**Floating two-armed capture testbed**

**Who and why**
- A university space-robotics laboratory, whose own team builds and runs it.
- They study how a free-floating robot stops and catches a spinning object, in two dimensions, on a flat stone table indoors.

**What it must do**
- Float on air bearings, with no cable or hose to the room during a trial.
- Tap the target with two jointed arms until it stops spinning, then hold it between both hands.
- Measure the contact force at each hand.
- Keep its electronics in view while it runs.

**Targets**
- Mass: at most 14 kg.
- Height: at most 300 mm. Width across the shoulders: at most 500 mm.
- Reach: at least 420 mm from each shoulder. Joint speed: at least 150°/s.
- Contact: gives at 0.8 to 1.0 N/mm over at least 8 mm, and doesn't bottom in taps at 0.1 m/s.
- Grip: 6 N from each hand for as long as wanted. A 15 N push along a hand does no damage.
- One air fill floats it for 2 minutes. One charge runs it for 3 hours.
- Emergency stop on the robot: a 150 N blow doesn't tip it, and the drives stay dead until someone resets them.

**What it works with**
- Target: a disc that floats by itself, 4 kg, 300 mm across, its rim 30 to 75 mm above the table.
- Air: filled at 10 bar.
- Batteries: the laboratory's V-mount packs, 14.4 V, 88 Wh, 86 × 142 × 50 mm.
- Cameras: they track 11 mm reflective balls with M3 threads, and must see where base, shoulders and elbows are. Large bright surfaces disturb them.

**Volume and maker**
- Two a year.
- A small metal workshop with an electronics bench. No moulds or dies; two people assemble by hand.

The designer's answer:

**Catching a 300 mm disc**

1. **Three joints an arm.** To stop the disc without pushing it away, each hand must press along a diameter. That fixes a point and a direction, so an arm needs three vertical axes. Two would reach the rim, but at whatever angle results. Links of 150, 150 and 170 mm reach 470 mm to the centre of an 18 mm contact ball.

2. **Shoulders 380 mm apart.** The gripping balls stand 318 mm apart, so each wrist lies 159 + 170 = 329 mm from the middle.
   - Shoulders on the box's corners, 160 mm apart, could grip at most √(300² − 249²) = 167 mm ahead. The disc's edge would then pass 35 mm from the shoulder axis, and the joint's own corners reach 28 mm.
   - Outriggers at ±190 mm move the farthest grip to √(300² − 139²) = 266 mm ahead.
   - With the disc 200 mm ahead, the joints stand at about 70°, 71° and 89°. Ranges of ±90°, ±110° and ±125° cover both grips.

3. **Torque.** At the farthest grip, 6 N asks 6 × 0.266 = 1.6 N m of a shoulder. An elbow sees at most 6 × 0.150 = 0.9 N m. A wrist sees nothing in line, and 6 × 0.170 = 1.0 N m if the ball is hit sideways. One bought actuator serves all six joints: 24 V, 6 W, 100:1 strain-wave gear, 2.0 N m rated, 3.5 N m peak, 180°/s.

**Keeping long arms level**

4. **Pads under the wrists.** Two arms of about 1.85 kg, centred some 250 mm ahead of the shoulders, tip the base about its front pads with 36 N × 0.33 m = 12 N m. The base's 85 N at about 0.07 m resists with 6 N m. So each wrist rides on a 40 mm pad. Since the table carries the motors, they can sit at their joints; belts from the base would need coaxial pulleys through every shoulder and elbow.

5. **Links soft in height, stiff in plane.** Three pads set the base's height; two more would fight them on rigid arms. Each link is a flat 6061 bar, 30 × 3 mm. One newton at a straight arm's wrist bends the upper bar by 251 × 72.5 / 4.66 × 10⁶ = 0.0039 rad, or 1 mm there. Sideways the bar is 100 times stiffer, and 3.5 N m gives 3,500 / 316 = 11 MPa across its dowel holes.

**One joint, six times**

6. **Support on both sides.** The actuator stands upright, shaft down. The bar is pinched between a drive hub and a pivot, which runs in a 696 bearing below. A tilting load thus acts over 53 mm, not over the 7 mm between the actuator's own bearings. Dowels place the motor plate; the foot plate floats until the pivot has centred it.

7. **Hard stops inside the joint.** A 40° dog under the pivot meets a rim on the bearing housing, 2° beyond the working range. Peak torque gives 3.5 / 0.01025 = 340 N there, on 11.25 mm²: 30 MPa. The same stops serve for homing, so no switches are needed.

**A fingertip that can be trusted**

8. **Spring on a ball guide.** A rod in a plain bush is simpler, but with friction of 0.2 a 6 N side load hides 1.2 N, more than a millimetre of travel. The ball therefore hangs from an angle on a miniature linear guide, in line with the spring and a six-axis force sensor.
   - 1 mm wire, 10 mm mean diameter and 11 turns give 80,000 / (8 × 10³ × 11) = 0.9 N/mm.
   - With 2 mm preload, the 10 mm stroke runs from 1.8 to 10.8 N. Beyond that the rod meets the cup and the push goes straight to the sensor.
   - At 0.1 m/s the robot and target, 3.0 kg reduced mass, bring 15 mJ. The spring takes that in 4.1 mm.

**Air, power and a hand on the stop button**

9. **Two 1 l tanks at the sides.** They balance each other and leave the back free for the batteries. Between 10 and 4.1 bar they give 2 × 5.9 = 11.8 l of free air, so two minutes allow 5.9 l/min.

10. **Two battery packs.** At 3 A, about 43 W, one pack lasts 2 hours and two last 4. They stand on edge in the lower box, with the computer and boards above.

11. **Stop button over a rear pad.** Halfway along the lid's side edge a blow would tip the base. The button stands 120 mm behind the box's centre, with a pad at 126 mm on a tail of the floor plate.
    - A blow on the mushroom's rear edge puts 150 × 202 / 193 = 157 N on that pad. With up to 28 N of weight this makes 185 of its 220 N.
    - The tail bears 185 × 49 / 333 = 27 MPa. The blow also tilts the console, with 150 × 55 / 71 = 116 N at its screws, or 58 × 58 / 45 = 75 MPa in each ear.
    - The button drops a relay, which only the reset button closes again.

12. **Cables and tubes.** Each loom is tied to the actuators and crosses a joint in one free bow about 200 mm long. The air tube drops through a stay on the forearm to the wrist pad.

**Making two a year**

- Floor, panels, deck, shelf and console: laser-cut aluminium. The console is also bent.
- Panes: laser-cut clear acrylic, so the boards stay in view. Lid: black ABS, matt face up.
- Posts: sawn 20 mm slotted profile, tapped at the ends.
- Joint plates, bars, channels and outriggers: sawn 6061 stock, then milled and drilled. Each doweled seat but the guide rail's has one hole and one slot, so pitches may differ by 0.3 mm.
- Hubs and pivots: turned stainless 303. Bearing housings: turned 6061.
- Outriggers, link bars, tip brackets and tank straps are painted pale green in the model; the straps must change to matt black.
- Bought: actuators, pads, tanks, valves, regulator, sensors, guides, converters and computer.

**Putting it together**

1. Fit bulkheads, battery plates, converters, manifold, posts and base pads to the floor plate.
2. Add deck, computer, shelf and its boards; close the walls, front panel and panes; fit the outriggers.
3. Build each arm on the bench. Tighten each foot plate after its pivot has found the bearing, then the set screws.
4. Bolt on arms and tanks, and level the pads on their studs.
5. Fit lid, markers and looms, slide in the packs and close the rear panel.
6. Run every joint to both stops, check for leaks, and try stop and reset.

For charging, four thumb screws free the rear panel and the packs slide out.

**Check against the brief**

- Mass: met, 12.3 kg as calculated.
- Height: met, 265 mm over the tallest marker. Width: met, about 450 mm over the shoulder looms.
- Reach: met, 470 mm. Joint speed: met, 180°/s.
- Contact: met by calculation, 0.9 N/mm over 10 mm once past the 1.8 N preload; each spring is measured. Taps at 0.1 m/s: met, 4.1 mm used.
- Lasting grip: met for torque, 2.0 / 0.266 = 7.5 N at the farthest grip. Whether the motors stay cool enough in a long hold must be worked out.
- 15 N push: met for the links, 15 × 300 / 316 = 14 MPa with the hand square to a straight arm. The shoulder then sees 4.5 N m, past its 3.5 N m peak: whether its gear gives way unharmed must be asked of the maker before release.
- Floating time: to be tested; the five pads may use 5.9 l/min together.
- Running time: met at the expected draw, 4 hours.
- Blow on the stop: met by calculation. At least 16 N should remain on each front pad, whichever edge of the mushroom is struck; to be tested.
- Drives dead until reset: met by the relay circuit, tried on each robot.
- Rim height: met, the ball spans 43 to 61 mm.
- Stopping the spin: not shown; the friction between ball and rim must be measured first.
- Filling: met, the tanks are bought for 10 bar. Packs: they fit as drawn, with 0.5 mm free beside them and 1 mm above; to be tried with the laboratory's own.
- Force sensing: missed. Only the force along the hand is measured. A sideways force goes through the guide, past the sensor, and friction at the rim is all that stops the spin. Before release the guide must be carried by the sensor's measuring side instead of the hand tube, and the moment that this puts on the sensor must be worked out. The model still has the guide on the hand tube.
- Electronics in view: met for the computer and boards; the converters sit behind metal. Does the laboratory want to see those too? They would have to move, since the right tank and its strap cover most of the wall beside them.
- No tie to the room: met.
- Cameras: met for tracking, with three balls on the base and one on each shoulder and elbow. The lid is matt black, since 200 × 160 mm of white is just what disturbs the cameras. Glare from the lid and the bare parts is to be tested. The two tanks are pale green in the model, and together look as large from above as the lid: they and their straps must be painted matt black before release.
- Two a year without moulds or dies: met.

**Open weak spots**

- Only the controller keeps the arms off the base and each other. The laboratory must say whether that is enough.
- A very limp loom can touch a hand that is folded fully outward; the forearm's bow then needs a stiffer sleeve.
- The hand overhangs its pad, so the ball may dip by a millimetre or two. Its lowest point, then 41 mm up, still lies within the rim's height.
- Charging means opening the rear panel. Does that suit the laboratory?

design.py (build123d, millimetres) builds the pieces and their assembly, and ends with product, the parts list, where each made piece names the folder of its shop programs. Its other words: bodies: what moves as one, the first standing still; joins: how the copies of a body hold; joints: a tree, each at 0 in the pose drawn; holds_by: the pair that keeps a setting, or hand, or load; stops: copies that meet at the end of a range; couples: gears, screws, belts and cables; springs: their two ends; cables: drawn only; order: each copy with the way it comes from, and how far; show: about six seconds of the product at work; yearly: how many are made in a year; spec: the ratings, loads, sizes and flows of such a product; drives: what moves each axis; tools: tool points with their payload; unit: two parts of one bought reducer or screw. Part 1 of 4:

FILE: design.py
"""Air-floating dual-arm space robot testbed: a base on air pads with two three-joint arms, each ending in a sprung ball."""

import math
from typing import NamedTuple

from build123d import *


# ---------------------------------------------------------------- axes
SHOULDER_X, LINK, HAND = 190, 150, 170
POSE = {"left": (-58, 54, 85), "right": (49, -57, -74)}  # shoulder, elbow, wrist
SWING = (90, 110, 125)  # either way from straight
OVERRUN = 2  # from the controller's limit to the hard stop
END_STOP = [swing + OVERRUN for swing in SWING]
TIP_TRAVEL = 10

# ---------------------------------------------------------------- threads
PITCH = {2.5: 0.45, 3: 0.5, 4: 0.7, 5: 0.8}
CLEAR = {2.5: 2.9, 3: 3.4, 4: 4.5, 5: 5.5}
SINK = {2.5: 5.6, 3: 6.8, 5: 11.2}  # ISO 10642 heads
CLINCH_HOLE, STANDOFF_HOLE, STANDOFF = 5.4, 4.2, 8
LEAD_IN = 0.4
DOWEL_D, DOWEL_L, DOWEL_MOUTH, DOWEL_DEEP = 3, 6, 3.6, 3.5  # ISO 2338 m6
DOWEL_PRESS, DOWEL_SLIP = 2.98, 3.02  # both H7: 0.012 to 0.028 tight in the piece that carries the pin, and as much play in its mate
DOWEL_SLOT = 0.6  # the mate's second hole is so much longer than wide, toward the first: their pitches may differ by 0.3
G18, G18_PITCH = 9.73, 0.907  # G1/8
BARREL, BARREL_PITCH, BARREL_HOLE = 12, 0.75, 12.2  # M12 x 0.75 of sockets and switches

# ---------------------------------------------------------------- box
BOX_W, BOX_D, PANEL_T = 200, 160, 3
FRAME_W, FRAME_D = BOX_W - 2 * PANEL_T, BOX_D - 2 * PANEL_T
FLOOR_Z, FLOOR_T = 27, 5
FLOOR_TOP = FLOOR_Z + FLOOR_T
DECK_Z, DECK_T = 120, 3
DECK_TOP = DECK_Z + DECK_T
LID_Z, LID_T = 213, 4
LID_TOP = LID_Z + LID_T
SEAM_Z = 116  # where the front panel ends and its pane begins
REAR_SEAM_Z = 122  # 3 above the packs, which slide out under the rear pane
POST, POST_BORE, SLOT, SLOT_LIP, SLOT_ROOM, SLOT_DEEP = 20, 4.2, 5.2, 1.8, 11, 6.5  # 20 mm profile, slot 5, with its core bore for M5
POST_X, POST_Y, POST_H = (FRAME_W - POST) / 2, (FRAME_D - POST) / 2, LID_Z - FLOOR_TOP
POST_PLAY = 0.3
PANEL_SCREW_Z, PANE_SCREW_Z = (37, 108), (124, 201)
CONSOLE_SCREW_Z, WALL_SCREW_Z = (130, PANE_SCREW_Z[1]), (40, 75)  # a driver reaches the wall screws under the tanks
SIDE_PANE_T, SIDE_PANE_IN, SIDE_PANE_PLAY = 4.5, 6.2, 0.5
SOCKET_X, SOCKET_Z = 40, (193, 156)  # encoders, force sensor
LEAD_X, LEAD_NOTCH_W, LEAD_NOTCH_H, COUPLER_Z = 71, 14, 9, 163
VENT_L, VENT_W, VENT_PITCH, VENTS = 24, 4, 9, 11
PANEL_VENT_Z, SIDE_VENT_Y, SIDE_VENT_Z, SIDE_VENTS = 76, 15, 141, 9
TUBE_HOLE, TUBE_OUT_Y, TUBE_Z, TUBE_IN = 12, -46, 60, (46, 50)

# ---------------------------------------------------------------- back of the box
# The fan blows 6 m3/h along the computer's fins: 20 W warm them by about 30 K. It leaves by both side panes alike, and so gives no thrust.
FAN, FAN_T, FAN_PITCH, FAN_OPENING, FAN_Z, GUARD_T = 50, 10, 40, 46, 151, 1.5
PANE_GROMMET = (-48, 141)
CONSOLE_W, CONSOLE_D, CONSOLE_Z, CONSOLE_T, CONSOLE_BEND, CONSOLE_R = 152, 44, 177, 4, 4, 5
CONSOLE_YOKE_Z, CONSOLE_EAR_W, CONSOLE_EAR_Z, CONSOLE_NOSE_W, CONSOLE_NOSE_D = 188, 17, (123, 211), 50, 56
CONSOLE_TOP, CONSOLE_Y = CONSOLE_Z + CONSOLE_T, 107
STOP_Y = 120  # the stop button stands in the middle, inside the triangle of the base's pads, with 25 free between mushroom and lid
RESET_X, REGULATOR_X, SWITCH_X, SWITCH_Z = 62, -61, -35, 200
STOP_BARREL, STOP_PITCH, STOP_HOLE, BONNET, BONNET_PITCH, BONNET_HOLE = 16, 1, 16.2, 20, 1.5, 20.5  # panel holes 16 and 20, for M16 x 1 and M20 x 1.5

# ---------------------------------------------------------------- inside the box
BULKHEAD_X, BULKHEAD_Y, BULKHEAD_L, BULKHEAD_T = 71.5, 10, 96, 6
BULKHEAD_H = DECK_Z - FLOOR_TOP
BULKHEAD_Z = FLOOR_TOP + BULKHEAD_H / 2
BULKHEAD_SCREW, UNIT_PITCH, UNIT_SCREW = 41, 32, 32
WINDOW_L, WINDOW_W = 52, 18
V_PLATE_T, V_PLATE_L, V_PLATE_H, V_PLATE_FRONT = 15, 120, 76, -68  # V-mount, without a latch
BATTERY_T, BATTERY_L, BATTERY_H = 50, 142, 86
BATTERY_PLAY, FOAM_L, FOAM_W, FOAM_T, FOAM_Z = 3.5, 130, 8, 5, 24  # two foam strips on the rear panel keep the packs on their contacts
BATTERY_Y = FRAME_D / 2 - BATTERY_PLAY - BATTERY_L / 2
CONVERTER_T, CONVERTER_W, CONVERTER_H, EAR_T = 18, 28, 56, 2
FLOOR_SLOT_X, FLOOR_SLOT_L, FLOOR_SLOT_W = 73, 30, 10
FEED_HOLE = (-85, -15)
DIODE_Y, DIODE_W, DIODE_L, DIODE_H, DIODE_SCREW, DIODE_POST = -67.5, 20, 18, 9, 14, 5.5
MANIFOLD_L, MANIFOLD_W, MANIFOLD_T, MANIFOLD_BORE = 70, 24, 12, 4.2
MANIFOLD_PORTS, MANIFOLD_SCREWS = (-24, -8, 8, 24), ((-16, -7.5), (16, -7.5))
MANIFOLD_Z = FLOOR_Z - MANIFOLD_T
DECK_SLOT_X, DECK_SLOT_L, DECK_SLOT_W = 80, 80, 7
BATTERY_SLOT_Y, BATTERY_SLOT_L, BATTERY_SLOT_W = -68, 30, 10
PC, PC_SCREW, PC_Y, BOARD_T = 120, 55, 12, 1.6
PC_Z = DECK_Z + STANDOFF
PILLAR, PILLAR_X, PILLAR_Y = 30, 71, (-44, 61)
SHELF_W, SHELF_D, SHELF_Y, SHELF_T = 152, 116, 8, 2
SHELF_Z = DECK_TOP + PILLAR
BOARD_Z = SHELF_Z + STANDOFF
BOARD_HOLE, BOARD_CORNER = 3.2, 2
DRIVER_W, DRIVER_D, DRIVER_X, DRIVER_Y = 38, 30, 54, (-25, 6, 37)
DRIVER_SCREWS = ((-15, -11), (15, 11))
DRIVER_PLUGS = {"in": (-2, -9.5), "on": (2, 9.5), "motor": (15, -1), "logic": (-15.5, 2)}
POWER_W, POWER_D = 66, 100
POWER_SCREWS = [(x, y) for x in (-29, 29) for y in (-46, 46)]
PEG_HOLE, PEG_X, PEG_Y = 3, 6.2, -3.2  # of the motor converter's Mega-Fit socket
POWER_PLUGS = {"left battery": (-12, -44), "right battery": (12, -44), "switch": (0, -11), "motors": (13, 21), "12 V": (25, -3), "5 V": (11, 1), "stop": (-19.5, 45), "reset": (19.5, 45), "left enable": (-7, 45), "right enable": (7, 45)}
CONTROL_W, CONTROL_D, CONTROL_SCREW_X, CONTROL_SCREW_Y, SPACER = 52, 68, 21, 29, 10
CONTROL_AT = {"left": (-39, 1), "right": (44, 25)}
CONTROL_SCREWS = [(x, y) for x in (-CONTROL_SCREW_X, CONTROL_SCREW_X) for y in (-CONTROL_SCREW_Y, CONTROL_SCREW_Y)]
CONTROL_PLUGS = {"encoders": (0, -28), "shoulder": (22, -10), "elbow": (22, 2), "wrist": (22, 14), "serial": (-22, 2), "5 V": (-22, 15), "enable": (8, 30.5)}
CONTROL_Z = LID_Z - SPACER

# ---------------------------------------------------------------- tanks and pads
TANK_D, TANK_WALL, TANK_X, TANK_Z, TANK_FRONT, TANK_L, HEAD_L, PORT_L, WELD_BEAD = 90, 1.5, 153, 128, -80, 190, 5, 5, 2.4
STRAP_W, STRAP_T, STRAP_BEND, STRAP_Y, STRAP_FLANGE, STRAP_SCREW, STRAP_SCREW_Y = 94, 1, 2, 9, 22, 14, 25
TONGUE_TOP = TANK_Z + TANK_D / 2 + STRAP_FLANGE
STRAP_SCREW_Z = [TANK_Z + s * (TANK_D / 2 + STRAP_SCREW) for s in (-1, 1)]
CUSHION_W, CUSHION_T = 24, 12  # foam, adhesive on both faces; the strap squeezes it to 8, with 160 N
VALVE_RISE, VALVE_OUT, KNOB_D, KNOB_L, KNOB_Y = 42, 20, 23, 17, 38
PAD_H, PAD_FACE, SMALL_PAD, LARGE_PAD, PAD_BALL, PAD_BALL_Z, PAD_PORT_Z = 13, 4, 25, 40, 13, 10.5, 7
REAR_PAD_Y, TAIL_ROOT, TAIL_TIP = STOP_Y + 6, 80, 24
STUD_ARCH = 12  # the rear panel passes over the end of that pad's stud
LOCK_NUT, STUD_FLATS, STUD_FLATS_Z = 2.5, 8, (13.5, 15.5)  # a thin spanner turns and holds each stud; it levels its pad by 1.5 either way
BOLT_FLATS, BOLT_HEAD, BOLT_NECK, BOLT_NECK_L, BOLT_L, BOLT_RELIEF, BOLT_RELIEF_D = 10, 7, 7, 4.5, 16, 1.5, 3.8
BOLT_Z = FLOOR_Z - BOLT_HEAD

# ---------------------------------------------------------------- shoulders
OUTRIGGER_IN, OUTRIGGER_Z, OUTRIGGER_W, OUTRIGGER_H, OUTRIGGER_T = 57, 31, 40, 30, 3  # angle 40 x 30 x 3
OUTRIGGER_SCREW_X, OUTRIGGER_SCREW_Z = (66, POST_X), (PANEL_SCREW_Z[0], 50)
OUTRIGGER_DOWEL_X, OUTRIGGER_DOWEL_Z = (61.5, 95.5), 43.5
BLOCK_T, BLOCK_H, BLOCK_SCREW, BLOCK_SCREW_Z, NOTCH_PLAY, NOTCH_R = 18, 25, 10, 42, 5, 4
BLOCK_CHAMFER = 3  # clears the root of the angle
BLOCK_Z = OUTRIGGER_Z + OUTRIGGER_H - OUTRIGGER_T - BLOCK_H

# ---------------------------------------------------------------- joint
JOINT_W, JOINT_BACK, JOINT_FRONT = 40, 47, 20
CHANNEL_Z, CHANNEL_STOCK, CHANNEL_FLANGE, CHANNEL_T, SKIM = 27, 50, 25, 3, 0.3  # channel 50 x 25 x 3; both flanges are skimmed square to the web
CHANNEL_H, FLANGE_T = CHANNEL_STOCK - 2 * SKIM, CHANNEL_T - SKIM
CHANNEL_TOP = CHANNEL_Z + CHANNEL_H
PLATE_SCREW_X, PLATE_SCREW_Y = -32, 10
PLATE_DOWEL_X, PLATE_DOWEL_Y, WEB_DOWEL_Y, LUG_DOWEL_X, LUG_DOWEL_Y = -27, 15.5, 7, 14.5, 10
MOTOR_PLATE_T, FOOT_PLATE_T, FOOT_PLATE_BACK = 4, 3, 41
FOOT_Z, MOTOR_Z = CHANNEL_Z - FOOT_PLATE_T, CHANNEL_TOP + MOTOR_PLATE_T
CARRIER_T, CARRIER_SCREW = 4, 15
CARRIER_Z = FOOT_Z - CARRIER_T
SHOULDER_Y = -(BOX_D / 2 + OUTRIGGER_T + BLOCK_T + JOINT_BACK)
# Servo actuator RH-8D: pilot 20 h7, shaft 8 with a flat
ACTUATOR_D, PILOT_D, PILOT_H, SHAFT_D, SHAFT_L, SHAFT_FLAT, MOTOR_CIRCLE = 33, 20, 1.8, 8, 20, 3.5, 26
GEAR_H, RING_H, MOTOR_TOP, ACTUATOR_H, CAP_H, CAP_NOSE, RATIO = 35, 3, 71, 103, 16, 23, 100
BRUSH_Z, BRUSH_OUT, CASE_SCREW_Z, CASE_SCREW_HEAD = 64, 19, (11.5, 31), 3.5
CASE_SEAM_Z, SEAM_W, SEAM_DEEP, ENCODER_NECK = 8, 0.6, 0.4, 31
BEARING_BORE, BEARING_D, BEARING_W, BEARING_Z = 6, 15, 5, 31  # ball bearing 696
SEAT_D, JOURNAL_D = BEARING_D + 0.03, BEARING_BORE - 0.02  # the outer ring is set in retaining compound; the journal slips, so that a link lifts out
HUB_D, HUB_CIRCLE, HUB_FLANGE, BOSS_D, HUB_H, SET_SCREW_Z = 25, 20, 4, 15, 22, (11, 17.5)
HOUSING_SPIGOT, HOUSING_SPIGOT_H, HOUSING_RELIEF, HOUSING_HOLE = 12, 2.5, 12.5, 7
HOUSING_H = BEARING_Z + BEARING_W - CHANNEL_Z
PIVOT_COLLAR, PIVOT_GAP, PIVOT_SPIGOT_H, SLIP = 8.5, 0.5, 7, 0.03
# Hard stop: a dog under the pivot meets a rim on the bearing housing. The drive's 3.5 N m give 340 N there, 30 MPa on the flanks
DOG_ANGLE, DOG_H, DOG_CORE, DOG_ROOT, RIM_BORE = 40, 3, 12, 2, 16
BAR_W, BAR_T, BAR_Z, LINK_TAIL, HAND_TAIL = 30, 3, 49, 15, 22
BAR_TOP = BAR_Z + BAR_T
PIVOT_H = BAR_Z - BEARING_Z - BEARING_W - PIVOT_GAP - DOG_H
LUG_L, LUG_T, LUG_SCREW_X, LUG_SCREW_Y, WEB_SCREW_Y, NUT_STRIP_T = 18, 6, 10, 7.5, 12, 3
WEB_SCREW_Z = BAR_TOP + LUG_T / 2
SET_BACK = 0.5  # bar and nut strip end short of the lug: its milled face alone meets the next channel

# ---------------------------------------------------------------- hand
HAND_W, TIP_Z = 50, 52
BOX_BACK, BOX_L, BOX_H, BOX_Z, BOX_T = 46, 30, 60, 20, 3  # rectangular tube 60 x 30 x 3
BOX_FRONT, ROOF_Z = BOX_BACK + BOX_L, BOX_Z + BOX_H
ROOF_T, ROOF_SCREW_Y = 4, 10
DRIVER_HOLE, ROOF_DOWEL_Y, RAIL_DOWEL_X = 6.5, 19, (84, 104)
SENSOR_D, SENSOR_L, SENSOR_CIRCLE, SENSOR_GLAND_X = 48, 29, 40, 8
FORCE_PLATE_X, FORCE_PLATE_T, FORCE_PLATE_H = BOX_FRONT + SENSOR_L, 3, 52
ROOF_END, ROOF_TOP = FORCE_PLATE_X + FORCE_PLATE_T, ROOF_Z + ROOF_T
# Linear guide MGN9C: rail 9 x 6.5 with holes at 20, carriage 20 x 28.9 x 10 with four M3, 3 deep, at 15 x 10
RAIL_X, RAIL_L, RAIL_W, RAIL_H, RAIL_PITCH, RAIL_SEAT = 91, 44, 9, 6.5, 20, 3
CARRIAGE_X, CARRIAGE_L, CARRIAGE_W, CARRIAGE_H, CARRIAGE_PITCH, CARRIAGE_SCREW_Y, CARRIAGE_TAP = 96, 28.9, 20, 10, 10, 7.5, 3
SLIDE_PLATE_X, SLIDE_PLATE_L, SLIDE_PLATE_W, SLIDE_PLATE_T, BRACKET_SCREW_X = 101.5, 31, 25, 2.5, 112
BRACKET_L, BRACKET_W, BRACKET_T, BRACKET_LOW = 80, 30, 3, 41  # from angle 80 x 80 x 3
BRACKET_TOP = ROOF_TOP + CARRIAGE_H + SLIDE_PLATE_T + BRACKET_T
BALL_D, BALL_FLAT = 18, 8
BRACKET_END = HAND - BALL_FLAT
CUP_OUTSIDE, CUP_SEAT = 15, 7
CUP_RIM, CUP_LAND, CUP_PLAY, CUP_H, CUP_NOSE, CUP_BORE, CUP_FLOOR, CUP_HOLE = 18.6, 0.5, 0.1, 16, 8.6, 6.6, 2, 4.6
STOP_SCREW_D, STOP_SCREW_HEAD, STOP_SCREW_HEAD_H, STOP_SCREW_THREAD = 4, 6, 3, 4  # shoulder screw 4 x 12, M3
STOP_SCREW_L = CUP_FLOOR + TIP_TRAVEL
SPRING_X, SPRING_END = FORCE_PLATE_X + CUP_SEAT, BRACKET_END - BRACKET_T
SPRING_D, SPRING_WIRE, SPRING_COILS, SPRING_L, SPRING_PRELOAD = 11, 1, 11, SPRING_END - SPRING_X, 2  # 0.9 N/mm: 1.8 N out, 10.8 N in
ROD_D, ROD_THREAD, ROD_X = 8, 10, FORCE_PLATE_X + CUP_H + TIP_TRAVEL
ROD_L = SPRING_END - ROD_X

# ---------------------------------------------------------------- what carries the looms
TIE_W, TIE_T, SADDLE, SADDLE_T = 4.6, 1.2, 6, 2
TUBE_BUNDLE, TRUNK_BUNDLE, WHOLE_BUNDLE = 8.8, 10.2, 12.2
# Each arm's ties on its actuators: joint, bundle, degrees outward from straight ahead, height, and the slope that the loom is set to
TIES = [((0, TUBE_BUNDLE, *tube), (0, TRUNK_BUNDLE, -70, 88, 0), (1, WHOLE_BUNDLE, 100, 90, -10), (2, TRUNK_BUNDLE, 110, 108, -20)) for tube in ((135, 98, 10), (90, 95, -10))]
STAY_EYE, STAY_EYE_D, STAY_HOLE, STAY_W, STAY_ROOT = (-48, 56), 16, 10, 6, 2  # from the forearm's end, beside the folded hand
CLIP_W, CLIP_T, CLIP_REACH, CLIP_ANGLE = 8, 0.5, 7.5, 35
ARM_TUBE, SENSOR_LEAD = 6, 3.5

# ---------------------------------------------------------------- markers
MARKER_D, MARKER_FLAT, MARKER_BASE_D, MARKER_BASE_T, MARKER_BOSS_D, MARKER_BASE_H = 11, 5, 24, 2, 7, 5
STALK_D, STALK_L, STALK_THREAD, STALK_EDGE = 3, 40, 4, 0.3
MARKER_BLOCK, MARKER_BLOCK_H = 25, 12
LID_MARKER, CORNER_MARKER, BLOCK_MARKER_AT = (0, -12), (-88, 68), (68, 71)

UP, DOWN, AHEAD, BEHIND, LEFT, RIGHT = (0, 0, 1), (0, 0, -1), (0, -1, 0), (0, 1, 0), (-1, 0, 0), (1, 0, 0)
STANDING = (Align.CENTER, Align.CENTER, Align.MIN)
HANGING = (Align.CENTER, Align.CENTER, Align.MAX)
BOTH = (-1, 1)


class Holes(NamedTuple):
    """Like holes: "drill", "ream", "tap", or "slot", drawn out along a line; they start at the points and run along way. A blind thread is drilled four pitches deeper, a blind reamed hole 0.6."""

    kind: str
    d: float
    at: list
    way: tuple
    depth: float
    blind: bool = False
    sink: float = 0
    along: tuple = ()

    @property
    def core(self):
        if self.kind in ("ream", "slot"):
            return round(self.d - (0.5 if self.d > 12 else 0.2), 1)
        return round(self.d - (PITCH[self.d] if self.kind == "tap" else 0), 2)

    @property
    def drilled(self):
        deeper = 4 * PITCH[self.d] if self.kind == "tap" else 0.6 if self.kind == "ream" else 0
        return self.depth + deeper * self.blind


def press_holes(at, way, through=None):
    return Holes("ream", DOWEL_PRESS, at, way, through or DOWEL_DEEP, not through, DOWEL_MOUTH)


def slip_holes(pair, way, through):
    """For two dowels that stand in the mate: the hole locates, the slot only clocks."""
    hole, slot = pair
    along = tuple((Vector(slot) - Vector(hole)).normalized())
    return [Holes("ream", DOWEL_SLIP, [hole], way, through, sink=DOWEL_MOUTH), Holes("slot", DOWEL_SLIP, [slot], way, through, sink=DOWEL_MOUTH, along=along)]


def cut_slot(h):
    for width, depth, taper in ((h.d, h.depth, 0), (h.sink, h.sink - h.d, 45)):
        with BuildSketch(Plane(h.at[0], x_dir=h.along, z_dir=h.way)) as slot:
            SlotCenterToCenter(DOWEL_SLOT, width)
        extrude(slot.sketch, depth, taper=taper, mode=Mode.SUBTRACT)


def cut_holes(groups):
    for h in groups:
        if h.kind == "slot":
            cut_slot(h)
            continue
        with Locations(*[Plane(p, z_dir=-Vector(h.way)) for p in h.at]):
            if h.sink:
                CounterSinkHole(h.d / 2, h.sink / 2, h.depth, 90)
            else:
                Hole(h.d / 2, h.depth)
            if h.drilled > h.depth:
                Hole(h.core / 2, h.drilled)


def cross(circle):
    """Four points on a bolt circle, on the diagonals."""
    r = circle / 2 * math.cos(math.radians(45))
    return [(u * r, v * r) for u in BOTH for v in BOTH]


def level(points, z):
    return [(x, y, z) for x, y in points]


def across(x, points, lift=0):
    return [(x, y, z - lift) for y, z in points]


def round_holes(d, points):
    with Locations(*points):
        Circle(d / 2, mode=Mode.SUBTRACT)


def vents(x, z, count=VENTS):
    with Locations((x, z)):
        with GridLocations(VENT_PITCH, 0, count, 1):
            SlotOverall(VENT_L, VENT_W, rotation=90, mode=Mode.SUBTRACT)


def half_section(points):
    """The half section (radius, height) of a round piece about Z."""
    with BuildSketch(Plane.XZ) as section:
        with BuildLine():
            Polyline(*points, close=True)
        make_face()
    return section.sketch


def round_bar(d, start, way, length, mode=Mode.ADD):
    with Locations(Plane(start, z_dir=way)):
        Cylinder(d / 2, length, align=STANDING, mode=mode)


def hexagon(across, plane=Plane.XY):
    with BuildSketch(plane) as section:
        RegularPolygon(across / 2, 6, major_radius=False)
    return section.sketch


# ================================================================ box
POSTS = [(u * POST_X, v * POST_Y) for v in BOTH for u in BOTH]
BULKHEAD_SCREWS = [(x, BULKHEAD_Y + v * BULKHEAD_SCREW) for x in (-BULKHEAD_X, 0, BULKHEAD_X) for v in BOTH]
MANIFOLD_AT = [(x, TUBE_OUT_Y + y) for x, y in MANIFOLD_SCREWS]
DIODE_SCREWS = [(u * DIODE_SCREW, DIODE_Y) for u in BOTH]
FLOOR_HOLES = [Holes("drill", CLEAR[3], level(BULKHEAD_SCREWS, FLOOR_T), DOWN, FLOOR_T), Holes("tap", 3, level(MANIFOLD_AT + DIODE_SCREWS, FLOOR_T), DOWN, FLOOR_T), Holes("tap", 5, [(0, REAR_PAD_Y, FLOOR_T)], DOWN, FLOOR_T)]


def make_floor_plate():
    with BuildPart() as plate:
        with BuildSketch() as outline:
            RectangleRounded(FRAME_W, FRAME_D, 1)
            root, tip = FRAME_D / 2, REAR_PAD_Y + TAIL_TIP / 2
            Polygon((-TAIL_ROOT / 2, root), (TAIL_ROOT / 2, root), (TAIL_TIP / 2, tip), (-TAIL_TIP / 2, tip), align=None)
            fillet(outline.vertices().group_by(Axis.Y)[-1], TAIL_TIP / 2)
            round_holes(BOLT_NECK + 0.5, POSTS[:2])
            round_holes(CLEAR[5], POSTS[2:])
            round_holes(TUBE_HOLE, [FEED_HOLE])
            with Locations(*[(u * FLOOR_SLOT_X, TUBE_OUT_Y) for u in BOTH]):
                SlotOverall(FLOOR_SLOT_L, FLOOR_SLOT_W, mode=Mode.SUBTRACT)
        extrude(amount=FLOOR_T)
        cut_holes(FLOOR_HOLES)
    return plate.part


POST_SLOT = [(POST / 2, -SLOT / 2), (POST / 2 - SLOT_LIP, -SLOT / 2), (POST / 2 - SLOT_LIP, -SLOT_ROOM / 2), (POST / 2 - 3.4, -SLOT_ROOM / 2), (POST / 2 - SLOT_DEEP, -2.4)]
POST_SIDE = [(POST / 2, 0.8 - POST / 2), *POST_SLOT, *[(x, -y) for x, y in POST_SLOT[::-1]], (POST / 2, POST / 2 - 0.8)]
POST_OUTLINE = [(x * c - y * s, x * s + y * c) for c, s in ((1, 0), (0, 1), (-1, 0), (0, -1)) for x, y in POST_SIDE]
POST_HOLES = [Holes("tap", 5, [(0, 0, 0)], UP, 13, True), Holes("tap", 5, [(0, 0, POST_H)], DOWN, 10, True)]


def make_post():
    with BuildPart() as post:
        with BuildSketch():
            Polygon(*POST_OUTLINE, align=None)
            Circle(POST_BORE / 2, mode=Mode.SUBTRACT)
        extrude(amount=POST_H)
        cut_holes(POST_HOLES)
    return post.part


BOLT_HOLE = Holes("tap", 5, [(0, 0, -BOLT_HEAD)], UP, BOLT_HEAD - 0.5, True)


def make_post_bolt():  # screws a front post to the floor plate; its head takes the pad's stud, which is set without slackening the post
    neck, relief, start = BOLT_NECK / 2, BOLT_RELIEF_D / 2, BOLT_NECK_L + BOLT_RELIEF
    with BuildPart() as bolt:
        revolve(half_section([(0, 0), (neck, 0), (neck, BOLT_NECK_L), (relief, BOLT_NECK_L), (relief, start), (2.5, start), (2.5, BOLT_L - 0.5), (2, BOLT_L), (0, BOLT_L)]))
        extrude(hexagon(BOLT_FLATS), -BOLT_HEAD)
        cut_holes([BOLT_HOLE])
    return bolt.part


BULKHEAD_HOLES = [Holes("tap", 3, [(k * UNIT_PITCH, v * UNIT_SCREW, BULKHEAD_T) for k in (-1, 0, 1) for v in BOTH], DOWN, BULKHEAD_T),
                  *[Holes("tap", 3, [(u * BULKHEAD_SCREW, v * BULKHEAD_H / 2, BULKHEAD_T / 2) for u in BOTH], (0, -v, 0), 8, True) for v in BOTH]]


def make_bulkhead():
    with BuildPart() as wall:
        with BuildSketch():
            Rectangle(BULKHEAD_L, BULKHEAD_H)
            with GridLocations(UNIT_PITCH, 0, 2, 1):
                SlotOverall(WINDOW_L, WINDOW_W, rotation=90, mode=Mode.SUBTRACT)
        extrude(amount=BULKHEAD_T)
        cut_holes(BULKHEAD_HOLES)
    return wall.part


PC_SCREWS = [(u * PC_SCREW, PC_Y + v * PC_SCREW) for u in BOTH for v in BOTH]
PILLARS = [(u * PILLAR_X, y) for u in BOTH for y in PILLAR_Y]
DECK_HOLES = [Holes("tap", 3, level(PILLARS, DECK_T), DOWN, DECK_T), Holes("drill", STANDOFF_HOLE, level(PC_SCREWS, DECK_T), DOWN, DECK_T)]


def make_deck():
    with BuildPart() as deck:
        with BuildSketch():
            Rectangle(FRAME_W - 2 * POST_PLAY, FRAME_D - 2 * POST_PLAY)
            with Locations(*POSTS):
                Rectangle(POST + 2 * POST_PLAY, POST + 2 * POST_PLAY, mode=Mode.SUBTRACT)
            round_holes(CLEAR[3], BULKHEAD_SCREWS)
            with Locations((DECK_SLOT_X, BULKHEAD_Y)):
                SlotOverall(DECK_SLOT_L, DECK_SLOT_W, rotation=90, mode=Mode.SUBTRACT)
            with Locations((0, BATTERY_SLOT_Y)):
                SlotOverall(BATTERY_SLOT_L, BATTERY_SLOT_W, mode=Mode.SUBTRACT)
        extrude(amount=DECK_T)
        cut_holes(DECK_HOLES)
    return deck.part


DRIVERS = [Pos(u * DRIVER_X, y, BOARD_Z) * Rot(0, 0, 90 - 90 * u) for u in BOTH for y in DRIVER_Y]
SHELF_STANDOFFS = [tuple((at * Pos(x, y)).position)[:2] for at in DRIVERS for x, y in DRIVER_SCREWS] + [(x, SHELF_Y + y) for x, y in POWER_SCREWS]
SHELF_HOLES = [Holes("drill", STANDOFF_HOLE, level(SHELF_STANDOFFS, SHELF_T), DOWN, SHELF_T)]


def make_shelf():
    with BuildPart() as shelf:
        with BuildSketch():
            with Locations((0, SHELF_Y)):
                RectangleRounded(SHELF_W, SHELF_D, 3)
                RectangleRounded(POWER_W - 20, POWER_D - 30, 6, mode=Mode.SUBTRACT)
            round_holes(CLEAR[3], PILLARS)
        extrude(amount=SHELF_T)
        cut_holes(SHELF_HOLES)
    return shelf.part


# Panels, panes and walls lie flat: their y is the height above the table.
def post_screws(half, heights):
    return [(u * half, z) for u in BOTH for z in heights]


def upright(width, low, high):
    with Locations((0, (low + high) / 2)):
        Rectangle(width, high - low)


FRONT_CLINCH = post_screws(OUTRIGGER_SCREW_X[0], OUTRIGGER_SCREW_Z)
FRONT_DOWELS = [(u * x, OUTRIGGER_DOWEL_Z) for u in BOTH for x in OUTRIGGER_DOWEL_X]
FRONT_HOLES = [Holes("drill", CLINCH_HOLE, level(FRONT_CLINCH, PANEL_T), DOWN, PANEL_T), press_holes(level(FRONT_DOWELS, PANEL_T), DOWN, PANEL_T)]


def make_front_panel():
    with BuildPart() as panel:
        with BuildSketch():
            upright(BOX_W, FLOOR_Z, SEAM_Z)
            round_holes(CLEAR[4], post_screws(POST_X, (*OUTRIGGER_SCREW_Z, PANEL_SCREW_Z[1])))
        extrude(amount=PANEL_T)
        cut_holes(FRONT_HOLES)
    return panel.part


def make_rear_panel():  # the battery cover, on four thumb screws
    with BuildPart() as panel:
        with BuildSketch():
            upright(BOX_W, FLOOR_Z, REAR_SEAM_Z - POST_PLAY)
            round_holes(CLEAR[4], post_screws(POST_X, PANEL_SCREW_Z))
            vents(0, PANEL_VENT_Z)
            with Locations((0, FLOOR_Z)):
                Rectangle(TAIL_ROOT + 2, 2 * FLOOR_T + 1, mode=Mode.SUBTRACT)
            round_holes(STUD_ARCH, [(0, FLOOR_TOP)])
        extrude(amount=PANEL_T)
    return panel.part


def make_battery_pad():
    with BuildPart() as pad:
        Box(FOAM_L, FOAM_W, FOAM_T, align=HANGING)
    return pad.part


SOCKETS = post_screws(SOCKET_X, SOCKET_Z)


def make_front_pane():
    with BuildPart() as pane:
        with BuildSketch():
            upright(BOX_W, SEAM_Z, LID_Z)
            round_holes(CLEAR[4], post_screws(POST_X, PANE_SCREW_Z))
            round_holes(BARREL_HOLE, SOCKETS)
            with Locations(*post_screws(LEAD_X, [LID_Z])):
                RectangleRounded(LEAD_NOTCH_W, 2 * LEAD_NOTCH_H, 3, mode=Mode.SUBTRACT)
        extrude(amount=PANEL_T)
    return pane.part


FAN_SCREWS = [(u * FAN_PITCH / 2, v * FAN_PITCH / 2) for u in BOTH for v in BOTH]
CONSOLE_SCREWS = post_screws(POST_X, CONSOLE_SCREW_Z)


def make_rear_pane():  # seen from behind
    with BuildPart() as pane:
        with BuildSketch():
            upright(BOX_W, REAR_SEAM_Z, LID_Z)
            round_holes(CLEAR[4], CONSOLE_SCREWS)
            round_holes(BARREL_HOLE, [(-SWITCH_X, SWITCH_Z)])
            round_holes(TUBE_HOLE, [PANE_GROMMET])
            with Locations((0, FAN_Z)):
                Circle(FAN_OPENING / 2, mode=Mode.SUBTRACT)
                round_holes(CLEAR[3], FAN_SCREWS)
        extrude(amount=PANEL_T)
    return pane.part


CONSOLE_HOLES = ((STOP_HOLE, 0, STOP_Y), (BARREL_HOLE, RESET_X, CONSOLE_Y), (BONNET_HOLE, REGULATOR_X, CONSOLE_Y))


def console_leg(low):
    """Yoke, ears, and the stem down to this height. The ears run down the posts, and take a blow on the ledge past the pane into them."""
    with BuildSketch(mode=Mode.PRIVATE) as leg:
        upright(FRAME_W, *CONSOLE_EAR_Z)
        with Locations((0, CONSOLE_YOKE_Z)):
            Rectangle(FRAME_W - 2 * CONSOLE_EAR_W, CONSOLE_YOKE_Z, align=(Align.CENTER, Align.MAX), mode=Mode.SUBTRACT)
        bottom, _, top = leg.vertices().group_by(Axis.Y)
        fillet(bottom + top, 3)
        upright(CONSOLE_W, low, PANE_SCREW_Z[1])
        round_holes(CLEAR[4], CONSOLE_SCREWS)
        round_holes(BARREL_HOLE, [(-SWITCH_X, SWITCH_Z)])
    return leg.sketch


def console_ledge():
    """From the end of the bend on; -y is the distance behind the pane."""
    with BuildSketch(mode=Mode.PRIVATE) as ledge:
        for width, depth in ((CONSOLE_W, CONSOLE_D), (CONSOLE_NOSE_W, CONSOLE_NOSE_D)):
            upright(width, -depth, -CONSOLE_T - CONSOLE_BEND)
        fillet(ledge.vertices().filter_by_position(Axis.Y, -CONSOLE_NOSE_D, -CONSOLE_D), CONSOLE_R)
        for d, x, y in CONSOLE_HOLES:
            round_holes(d, [(-x, BOX_D / 2 - y)])
    return ledge.sketch


def make_console():  # lies on the rear pane; on its ledge the buttons are pressed toward the table, and the air is set
    with BuildPart() as console:
        extrude(console_leg(CONSOLE_TOP + CONSOLE_BEND), CONSOLE_T)
        with BuildSketch(Plane.YZ):
            with Locations((CONSOLE_TOP + CONSOLE_BEND, CONSOLE_T + CONSOLE_BEND)):
                Circle(CONSOLE_BEND + CONSOLE_T)
                Circle(CONSOLE_BEND, mode=Mode.SUBTRACT)
                Rectangle(CONSOLE_D, CONSOLE_D, align=Align.MAX, mode=Mode.INTERSECT)
        extrude(amount=CONSOLE_W / 2, both=True)
        extrude(Plane((0, CONSOLE_Z, 0), x_dir=RIGHT, z_dir=BEHIND) * console_ledge(), CONSOLE_T)
    return console.part


def make_side_pane():
    """Stands on the deck, in the slots of two posts."""
    with BuildPart() as pane:
        with BuildSketch():
            upright(2 * (POST_Y - POST / 2 + SIDE_PANE_IN), DECK_TOP, LID_Z - SIDE_PANE_PLAY)
            vents(SIDE_VENT_Y, SIDE_VENT_Z, SIDE_VENTS)  # behind the wall's tongue
        extrude(amount=SIDE_PANE_T)
    return pane.part


STRAP_SCREWS = [(STRAP_Y + v * STRAP_SCREW_Y, z) for v in BOTH for z in STRAP_SCREW_Z]
WALL_HOLES = [Holes("drill", CLINCH_HOLE, level(STRAP_SCREWS, PANEL_T), DOWN, PANEL_T)]


def make_side_wall():
    """Its tongue rises to carry the tank strap."""
    with BuildPart() as wall:
        with BuildSketch():
            upright(FRAME_D, FLOOR_Z, DECK_TOP)
            with Locations((STRAP_Y, TANK_Z)):
                RectangleRounded(STRAP_W, 2 * (TONGUE_TOP - TANK_Z), 2)
            round_holes(CLEAR[4], post_screws(POST_Y, WALL_SCREW_Z))
            round_holes(TUBE_HOLE, [(TUBE_OUT_Y, TUBE_Z), TUBE_IN])
        extrude(amount=PANEL_T)
        cut_holes(WALL_HOLES)
    return wall.part


LID_SCREWS = [(cx + x, cy + y) for cx, cy in CONTROL_AT.values() for x, y in CONTROL_SCREWS]
LID_POSTS = [(x, y) for x, y in POSTS if x > 0 or y < 0]  # a marker stands on the fourth corner
LID_HOLES = [Holes("drill", CLEAR[3], level(LID_SCREWS, LID_T), DOWN, LID_T, sink=SINK[3]), Holes("drill", 6, level(LID_POSTS, LID_T), DOWN, LID_T, sink=SINK[5])]


def make_lid():  # its matt face lies up, toward the cameras
    with BuildPart() as lid:
        with BuildSketch():
            RectangleRounded(BOX_W, BOX_D, 1)
        extrude(amount=LID_T)
        cut_holes(LID_HOLES)
    return lid.part


# ================================================================ air
def make_tank_strap():
    """About the tank's axis; the box lies toward -x."""
    r, wall, top = TANK_D / 2, BOX_W / 2 - TANK_X, TONGUE_TOP - TANK_Z
    with BuildPart() as strap:
        with BuildSketch(Plane.XZ) as section:
            Circle(r + STRAP_T)
            Rectangle(-wall, 2 * (r + STRAP_T), align=(Align.MAX, Align.CENTER))
            with Locations((wall, 0)):
                Rectangle(STRAP_T, 2 * top, align=(Align.MIN, Align.CENTER))
            Circle(r, mode=Mode.SUBTRACT)
            Rectangle(-wall, 2 * r, align=(Align.MAX, Align.CENTER), mode=Mode.SUBTRACT)
            for x, z, radius in ((wall + STRAP_T, r + STRAP_T, STRAP_BEND), (wall, r, STRAP_BEND + STRAP_T)):
                fillet([v for v in section.vertices() if math.dist((v.X, abs(v.Y)), (x, z)) < 0.01], radius)
        extrude(amount=STRAP_W / 2, both=True)
        cut_holes([Holes("drill", CLEAR[4], [(wall, y - STRAP_Y, z - TANK_Z) for y, z in STRAP_SCREWS], RIGHT, STRAP_T)])
    return strap.part


def make_tank_cushion():
    with BuildPart() as cushion:
        Box(STRAP_W, CUSHION_W, CUSHION_T, align=STANDING)
    return cushion.part


MANIFOLD_HOLES = [*[Holes("drill", MANIFOLD_BORE, [(u * MANIFOLD_L / 2, 0, MANIFOLD_T / 2)], (-u, 0, 0), MANIFOLD_L / 2 + 1, True) for u in BOTH],
                  *[Holes("tap", 5, [(u * MANIFOLD_L / 2, 0, MANIFOLD_T / 2)], (-u, 0, 0), 6, True) for u in BOTH],
                  Holes("tap", 5, [(x, MANIFOLD_W / 2, MANIFOLD_T / 2) for x in MANIFOLD_PORTS], AHEAD, 8.8, True),
                  Holes("drill", CLEAR[3], level(MANIFOLD_SCREWS, MANIFOLD_T), DOWN, MANIFOLD_T)]


def make_manifold():  # six M5 ports on one bore
    with BuildPart() as block:
        Box(MANIFOLD_L, MANIFOLD_W, MANIFOLD_T, align=STANDING)
        cut_holes(MANIFOLD_HOLES)
    return block.part


# ================================================================ shoulders
OUTRIGGER_OUT, OUTRIGGER_NOTCH = SHOULDER_X + JOINT_W / 2, SHOULDER_X - JOINT_W / 2 - NOTCH_PLAY
OUTRIGGER_SCREWS = [(x, z) for x in OUTRIGGER_SCREW_X for z in OUTRIGGER_SCREW_Z]
BLOCK_SCREWS = [(SHOULDER_X + u * BLOCK_SCREW, BLOCK_SCREW_Z) for u in BOTH]


def outrigger_holes(side):
    return [Holes("drill", CLEAR[4], [(side * x, 0, z - OUTRIGGER_Z) for x, z in OUTRIGGER_SCREWS + BLOCK_SCREWS], AHEAD, OUTRIGGER_T),
            *slip_holes([(side * x, 0, OUTRIGGER_DOWEL_Z - OUTRIGGER_Z) for x in OUTRIGGER_DOWEL_X], AHEAD, OUTRIGGER_T)]


def make_right_outrigger():
    """An angle: its leg lies on the front panel, its flange is cut back for the shoulder."""
    with BuildPart() as angle:
        with BuildSketch(Plane.YZ.offset(OUTRIGGER_IN)):
            Rectangle(OUTRIGGER_T, OUTRIGGER_H, align=(Align.MAX, Align.MIN))
            with Locations((0, OUTRIGGER_H)):
                Rectangle(OUTRIGGER_W, OUTRIGGER_T, align=Align.MAX)
        extrude(amount=OUTRIGGER_OUT - OUTRIGGER_IN)
        with BuildSketch():
            with Locations((OUTRIGGER_NOTCH, -OUTRIGGER_T - BLOCK_T + 0.5)):
                RectangleRounded(2 * JOINT_W, OUTRIGGER_W, NOTCH_R, align=(Align.MIN, Align.MAX))
        extrude(amount=OUTRIGGER_H, mode=Mode.SUBTRACT)
        cut_holes(outrigger_holes(1))
    return angle.part


def make_left_outrigger():
    with BuildPart() as angle:
        add(mirror(make_right_outrigger(), Plane.YZ, mode=Mode.PRIVATE))
    return angle.part


WEB_SCREWS, WEB_DOWELS = ([(v * y, WEB_SCREW_Z) for v in BOTH] for y in (WEB_SCREW_Y, WEB_DOWEL_Y))


def seat_holes(low):
    """In the face of a block or lug that carries a channel or a hand: two screws hold it, two dowels keep it upright."""
    return [Holes("tap", 3, across(0, WEB_SCREWS, low), LEFT, 8, True), press_holes(across(0, WEB_DOWELS, low), LEFT)]


BLOCK_BACK_HOLES = [Holes("tap", 4, [(-BLOCK_T, v * BLOCK_SCREW, BLOCK_SCREW_Z - BLOCK_Z) for v in BOTH], RIGHT, 10, True)]


def make_shoulder_block():  # pushed up against the outrigger's flange, which levels it
    with BuildPart() as block:
        Box(BLOCK_T, JOINT_W, BLOCK_H, align=(Align.MAX, Align.CENTER, Align.MIN))
        chamfer(block.edges().group_by(Axis.Z)[-1].sort_by(Axis.X)[0], BLOCK_CHAMFER)
        cut_holes(seat_holes(BLOCK_Z) + BLOCK_BACK_HOLES)
    return block.part


# ================================================================ joint: the axis is Z, the channel lies toward -x
PLATE_SCREWS = [(PLATE_SCREW_X, v * PLATE_SCREW_Y) for v in BOTH]
PLATE_DOWELS = [(PLATE_DOWEL_X, v * PLATE_DOWEL_Y) for v in BOTH]
WEB_HOLES = [Holes("drill", CLEAR[3], across(-JOINT_BACK, WEB_SCREWS, CHANNEL_Z), RIGHT, CHANNEL_T), *slip_holes(across(-JOINT_BACK, WEB_DOWELS, CHANNEL_Z), RIGHT, CHANNEL_T)]
FLANGE_HOLES = [Holes("drill", CLINCH_HOLE, level(PLATE_SCREWS, CHANNEL_H), DOWN, FLANGE_T), Holes("drill", CLINCH_HOLE, level(PLATE_SCREWS, 0), UP, FLANGE_T)]
FLANGE_SEATS = slip_holes(level(PLATE_DOWELS, CHANNEL_H), DOWN, FLANGE_T)


def make_joint_channel():
    with BuildPart() as channel:
        with BuildSketch(Plane.XZ):
            with Locations((-JOINT_BACK, 0)):
                Rectangle(CHANNEL_FLANGE, CHANNEL_H, align=Align.MIN)
            with Locations((CHANNEL_T - JOINT_BACK, FLANGE_T)):
                Rectangle(CHANNEL_FLANGE, CHANNEL_H - 2 * FLANGE_T, align=Align.MIN, mode=Mode.SUBTRACT)
        extrude(amount=JOINT_W / 2, both=True)
        cut_holes(WEB_HOLES + FLANGE_HOLES + FLANGE_SEATS)
    return channel.part


def flat_bar(back, front, width, thick):
    with Locations((-back, 0, 0)):
        Box(back + front, width, thick, align=(Align.MIN, Align.CENTER, Align.MIN))


def seat(d, thick):
    """A reamed bore on the axis, with its lead-in."""
    return Holes("ream", d, [(0, 0, thick)], DOWN, thick, sink=d + 2 * LEAD_IN)


MOTOR_PLATE_HOLES = [seat(PILOT_D, MOTOR_PLATE_T), Holes("drill", CLEAR[3], level(cross(MOTOR_CIRCLE), MOTOR_PLATE_T), DOWN, MOTOR_PLATE_T), Holes("drill", CLEAR[4], level(PLATE_SCREWS, MOTOR_PLATE_T), DOWN, MOTOR_PLATE_T),
                     press_holes(level(PLATE_DOWELS, MOTOR_PLATE_T), DOWN, MOTOR_PLATE_T)]


def make_motor_plate():
    with BuildPart() as plate:
        flat_bar(JOINT_BACK, JOINT_FRONT, JOINT_W, MOTOR_PLATE_T)
        cut_holes(MOTOR_PLATE_HOLES)
    return plate.part


CARRIER_SCREWS = [(u * CARRIER_SCREW, v * CARRIER_SCREW) for u in BOTH for v in BOTH]
FOOT_PLATE_HOLES = [seat(HOUSING_SPIGOT, FOOT_PLATE_T), Holes("drill", CLEAR[4], level(PLATE_SCREWS, FOOT_PLATE_T), DOWN, FOOT_PLATE_T), Holes("drill", CLEAR[2.5], level(cross(HUB_CIRCLE), 0), UP, FOOT_PLATE_T, sink=SINK[2.5])]
WRIST_PLATE_HOLES = FOOT_PLATE_HOLES + [Holes("drill", CLEAR[3], level(CARRIER_SCREWS, FOOT_PLATE_T), DOWN, FOOT_PLATE_T, sink=SINK[3])]


def make_foot_plate(holes=FOOT_PLATE_HOLES):
    """It has no dowels: the pivot centres its bearing under the actuator's shaft, and its screws are tightened last."""
    with BuildPart() as plate:
        flat_bar(FOOT_PLATE_BACK, JOINT_FRONT, JOINT_W, FOOT_PLATE_T)
        cut_holes(holes)
    return plate.part


def make_wrist_foot_plate():
    return make_foot_plate(WRIST_PLATE_HOLES)


CARRIER_HOLES = [Holes("tap", 5, [(0, 0, CARRIER_T)], DOWN, CARRIER_T), Holes("tap", 3, level(CARRIER_SCREWS, CARRIER_T), DOWN, CARRIER_T)]


def make_pad_carrier():
    with BuildPart() as plate:
        flat_bar(JOINT_FRONT, JOINT_FRONT, JOINT_W, CARRIER_T)
        cut_holes(CARRIER_HOLES)
    return plate.part


HOUSING_HOLES = [Holes("tap", 2.5, level(cross(HUB_CIRCLE), 0), UP, 5.7, True)]
RIM_ANGLE = [360 - 2 * stop - DOG_ANGLE for stop in END_STOP]


def sector(middle, angle):
    """Corners of a fan about the axis that reaches past the hub."""
    return [(0, 0), *[tuple(Vector(HUB_D, 0).rotate(Axis.Z, middle + k * angle / 2))[:2] for k in (-1, 0, 1)]]

def make_bearing_housing(rim=RIM_ANGLE[1]):
    """The elbow's. Its rim faces the channel, and leaves the dog the joint's range."""
    r, spigot, floor, c = HUB_D / 2, (HOUSING_SPIGOT - SLIP) / 2, HOUSING_H - BEARING_W, LEAD_IN
    with BuildPart() as housing:
        revolve(half_section([(HOUSING_HOLE / 2, -HOUSING_SPIGOT_H), (spigot - c, -HOUSING_SPIGOT_H), (spigot, c - HOUSING_SPIGOT_H), (spigot, 0), (r, 0), (r, HOUSING_H),
                              (SEAT_D / 2 + c, HOUSING_H), (SEAT_D / 2, HOUSING_H - c), (SEAT_D / 2, floor), (HOUSING_RELIEF / 2, floor), (HOUSING_RELIEF / 2, floor - 1), (HOUSING_HOLE / 2, floor - 1)]))
        with BuildSketch(Plane.XY.offset(HOUSING_H)):
            Circle(r)
            Circle(RIM_BORE / 2, mode=Mode.SUBTRACT)
            Polygon(*sector(180, rim), align=None, mode=Mode.INTERSECT)
        extrude(amount=DOG_H)
        cut_holes(HOUSING_HOLES)
    return housing.part


def make_shoulder_bearing_housing():
    return make_bearing_housing(RIM_ANGLE[0])


def make_wrist_bearing_housing():
    return make_bearing_housing(RIM_ANGLE[2])


PIVOT_HOLES = [Holes("tap", 2.5, level(cross(HUB_CIRCLE), 0), DOWN, 6, True)]


def make_pivot():
    """Under the bar: its spigot centres bar and drive hub, its journal runs in the bearing, its dog points along the bar."""
    r, spigot, journal, c = HUB_D / 2, (SHAFT_D - SLIP) / 2, JOURNAL_D / 2, LEAD_IN
    collar = -PIVOT_H - DOG_H - PIVOT_GAP
    end = collar - BEARING_W - c
    with BuildPart() as pivot:
        revolve(half_section([(0, end), (journal - c, end), (journal, end + c), (journal, collar), (PIVOT_COLLAR / 2, collar), (PIVOT_COLLAR / 2, -PIVOT_H), (r, -PIVOT_H), (r, 0),
                              (spigot, 0), (spigot, PIVOT_SPIGOT_H - c), (spigot - c, PIVOT_SPIGOT_H), (0, PIVOT_SPIGOT_H)]))
        with BuildSketch(Plane.XY.offset(-PIVOT_H)) as dog:
            Circle(r)
            Polygon(*sector(0, DOG_ANGLE), align=None, mode=Mode.INTERSECT)
            Circle(DOG_CORE / 2)
            fillet(dog.vertices().group_by(Axis.X)[0], DOG_ROOT)
        extrude(amount=-DOG_H)
        cut_holes(PIVOT_HOLES)
    return pivot.part


HUB_HOLES = [Holes("drill", CLEAR[2.5], level(cross(HUB_CIRCLE), 0), UP, HUB_FLANGE), Holes("tap", 4, [(-BOSS_D / 2, 0, z) for z in SET_SCREW_Z], RIGHT, BOSS_D / 2 - SHAFT_D / 2 + 1)]


def make_drive_hub():
    r, boss, bore, c = HUB_D / 2, BOSS_D / 2, SHAFT_D / 2, LEAD_IN
    with BuildPart() as hub:
        revolve(half_section([(bore + c, 0), (r, 0), (r, HUB_FLANGE - c), (r - c, HUB_FLANGE), (boss, HUB_FLANGE), (boss, HUB_H - c), (boss - c, HUB_H), (bore + c, HUB_H), (bore, HUB_H - c), (bore, c)]))
        cut_holes(HUB_HOLES)
    return hub.part


def lug_screws(end, z):
    return [(end - LUG_SCREW_X, v * LUG_SCREW_Y, z) for v in BOTH]


def lug_dowels(end, z):
    return [(end - LUG_DOWEL_X, v * LUG_DOWEL_Y, z) for v in BOTH]


def bar_holes(end):
    return [seat(SHAFT_D, BAR_T), Holes("drill", CLEAR[2.5], level(cross(HUB_CIRCLE), BAR_T), DOWN, BAR_T), Holes("drill", CLEAR[3], lug_screws(end, BAR_T), DOWN, BAR_T),
            *slip_holes(lug_dowels(end, BAR_T), DOWN, BAR_T)]


LINK_END = LINK - JOINT_BACK


def make_link_bar():
    with BuildPart() as bar:
        flat_bar(LINK_TAIL, LINK_END - SET_BACK, BAR_W, BAR_T)
        cut_holes(bar_holes(LINK_END))
    return bar.part


def make_hand_bar():
    with BuildPart() as bar:
        flat_bar(HAND_TAIL, BOX_BACK - SET_BACK, BAR_W, BAR_T)
        cut_holes(bar_holes(BOX_BACK))
    return bar.part


LUG_HOLES = [Holes("drill", CLEAR[3], lug_screws(0, 0), UP, LUG_T), press_holes(lug_dowels(0, 0), UP)]
NUT_STRIP_HOLES = [Holes("tap", 3, lug_screws(0, NUT_STRIP_T), DOWN, NUT_STRIP_T)]


def make_link_lug():
    with BuildPart() as lug:
        flat_bar(LUG_L, 0, BAR_W, LUG_T)
        cut_holes(seat_holes(BAR_TOP) + LUG_HOLES)
    return lug.part


def make_nut_strip():
    with BuildPart() as strip:
        flat_bar(LUG_L, -SET_BACK, BAR_W, NUT_STRIP_T)
        cut_holes(NUT_STRIP_HOLES)
    return strip.part


def make_tube_stay():
    """The forearm's nut strip, with a finger that holds the air tube; it is turned over for the left arm."""
    root = (-LUG_SCREW_X, LUG_SCREW_Y)
    with BuildPart() as stay:
        with BuildSketch() as outline:
            with Locations((-LUG_L, 0)):
                Rectangle(LUG_L - SET_BACK, BAR_W, align=(Align.MIN, Align.CENTER))
            SlotCenterPoint((Vector(root) + Vector(STAY_EYE)) / 2, root, STAY_W)
            with Locations(STAY_EYE):
                Circle(STAY_EYE_D / 2)
            fillet([v for v in outline.vertices() if v.Y > 0 and v.X < root[0]], STAY_ROOT)
            round_holes(STAY_HOLE, [STAY_EYE])
        extrude(amount=NUT_STRIP_T)
        cut_holes(NUT_STRIP_HOLES)
    return stay.part


# ================================================================ hand: x runs from the wrist to the ball
ROOF_SCREWS = [(BOX_BACK + BOX_L / 2, v * ROOF_SCREW_Y) for v in BOTH]
SENSOR_SCREWS = [(y, TIP_Z + z) for y, z in cross(SENSOR_CIRCLE)]
ROOF_DOWELS = [(BOX_BACK + BOX_L / 2, v * ROOF_DOWEL_Y) for v in BOTH]
TUBE_TOP_SEATS, TUBE_BACK_SEATS = slip_holes(level(ROOF_DOWELS, BOX_H), DOWN, BOX_T), slip_holes(across(BOX_BACK, WEB_DOWELS, BOX_Z), RIGHT, BOX_T)
HAND_TUBE_HOLES = [Holes("tap", 4, level(ROOF_SCREWS, BOX_H), DOWN, BOX_T),
                   Holes("drill", CLEAR[3], across(BOX_BACK, WEB_SCREWS, BOX_Z), RIGHT, BOX_T), Holes("drill", DRIVER_HOLE, across(BOX_FRONT, WEB_SCREWS, BOX_Z), LEFT, BOX_T),
                   Holes("drill", CLEAR[3], across(BOX_FRONT, SENSOR_SCREWS, BOX_Z), LEFT, BOX_T), Holes("drill", DRIVER_HOLE, across(BOX_BACK, SENSOR_SCREWS, BOX_Z), RIGHT, BOX_T)]


def make_hand_tube():
    """Each screw in it goes in on the driver, through a hole in the wall opposite."""
    with BuildPart() as tube:
        with BuildSketch(Plane.XZ):
            with Locations((BOX_BACK + BOX_L / 2, BOX_H / 2)):
                Rectangle(BOX_L, BOX_H)
                Rectangle(BOX_L - 2 * BOX_T, BOX_H - 2 * BOX_T, mode=Mode.SUBTRACT)
        extrude(amount=HAND_W / 2, both=True)
        cut_holes(HAND_TUBE_HOLES + TUBE_TOP_SEATS + TUBE_BACK_SEATS)
    return tube.part


RAIL_SCREWS = [(RAIL_X + u * RAIL_PITCH / 2, 0) for u in BOTH]
REAR_PAIR, MIDDLE_PAIR, FRONT_PAIR = [[(x, v * CARRIAGE_SCREW_Y) for v in BOTH] for x in (CARRIAGE_X - CARRIAGE_PITCH / 2, CARRIAGE_X + CARRIAGE_PITCH / 2, BRACKET_SCREW_X)]
RAIL_DOWELS = [(x, (RAIL_W + DOWEL_D) / 2) for x in RAIL_DOWEL_X]  # the rail's reference edge lies against them
ROOF_HOLES = [Holes("drill", CLEAR[4], level(ROOF_SCREWS, ROOF_T), DOWN, ROOF_T), Holes("tap", 3, level(RAIL_SCREWS, ROOF_T), DOWN, ROOF_T), press_holes(level(ROOF_DOWELS + RAIL_DOWELS, ROOF_T), DOWN, ROOF_T)]


def make_roof_plate():
    with BuildPart() as plate:
        flat_bar(-BOX_BACK, ROOF_END, HAND_W, ROOF_T)
        cut_holes(ROOF_HOLES)
    return plate.part


SLIDE_PLATE_HOLES = [Holes("drill", CLEAR[3], level(REAR_PAIR, SLIDE_PLATE_T), DOWN, SLIDE_PLATE_T), Holes("drill", CLEAR[3], level(MIDDLE_PAIR, SLIDE_PLATE_T), DOWN, SLIDE_PLATE_T, sink=SINK[3]),
                     Holes("tap", 3, level(FRONT_PAIR, SLIDE_PLATE_T), DOWN, SLIDE_PLATE_T)]


def make_slide_plate():  # between carriage and bracket; its thickness keeps the screws 0.5 off the floor of the carriage's threads
    with BuildPart() as plate:
        with BuildSketch():
            with Locations((SLIDE_PLATE_X, 0)):
                RectangleRounded(SLIDE_PLATE_L, SLIDE_PLATE_W, 2)
        extrude(amount=SLIDE_PLATE_T)
        cut_holes(SLIDE_PLATE_HOLES)
    return plate.part


BRACKET_HOLES = [Holes("drill", CLEAR[3], level(REAR_PAIR + FRONT_PAIR, 0), DOWN, BRACKET_T), Holes("drill", CLEAR[4], [(BRACKET_END, 0, TIP_Z - BRACKET_TOP)], LEFT, BRACKET_T)]


def make_tip_bracket():
    """An angle that rides on the carriage and holds the ball in line with the spring; z = 0 is its top face."""
    with BuildPart() as bracket:
        with BuildSketch(Plane.XZ):
            with Locations((BRACKET_END, 0)):
                Rectangle(BRACKET_L, BRACKET_T, align=Align.MAX)
                Rectangle(BRACKET_T, BRACKET_TOP - BRACKET_LOW, align=Align.MAX)
        extrude(amount=BRACKET_W / 2, both=True)
        cut_holes(BRACKET_HOLES)
    return bracket.part


FORCE_PLATE_HOLES = [Holes("drill", CUP_OUTSIDE, [(0, 0, FORCE_PLATE_T)], DOWN, FORCE_PLATE_T, sink=CUP_RIM), Holes("drill", CLEAR[3], level(cross(SENSOR_CIRCLE), FORCE_PLATE_T), DOWN, FORCE_PLATE_T)]


def make_force_plate():
    """Its countersunk face lies on the sensor."""
    with BuildPart() as plate:
        flat_bar(FORCE_PLATE_H / 2, FORCE_PLATE_H / 2, HAND_W, FORCE_PLATE_T)
        cut_holes(FORCE_PLATE_HOLES)
    return plate.part
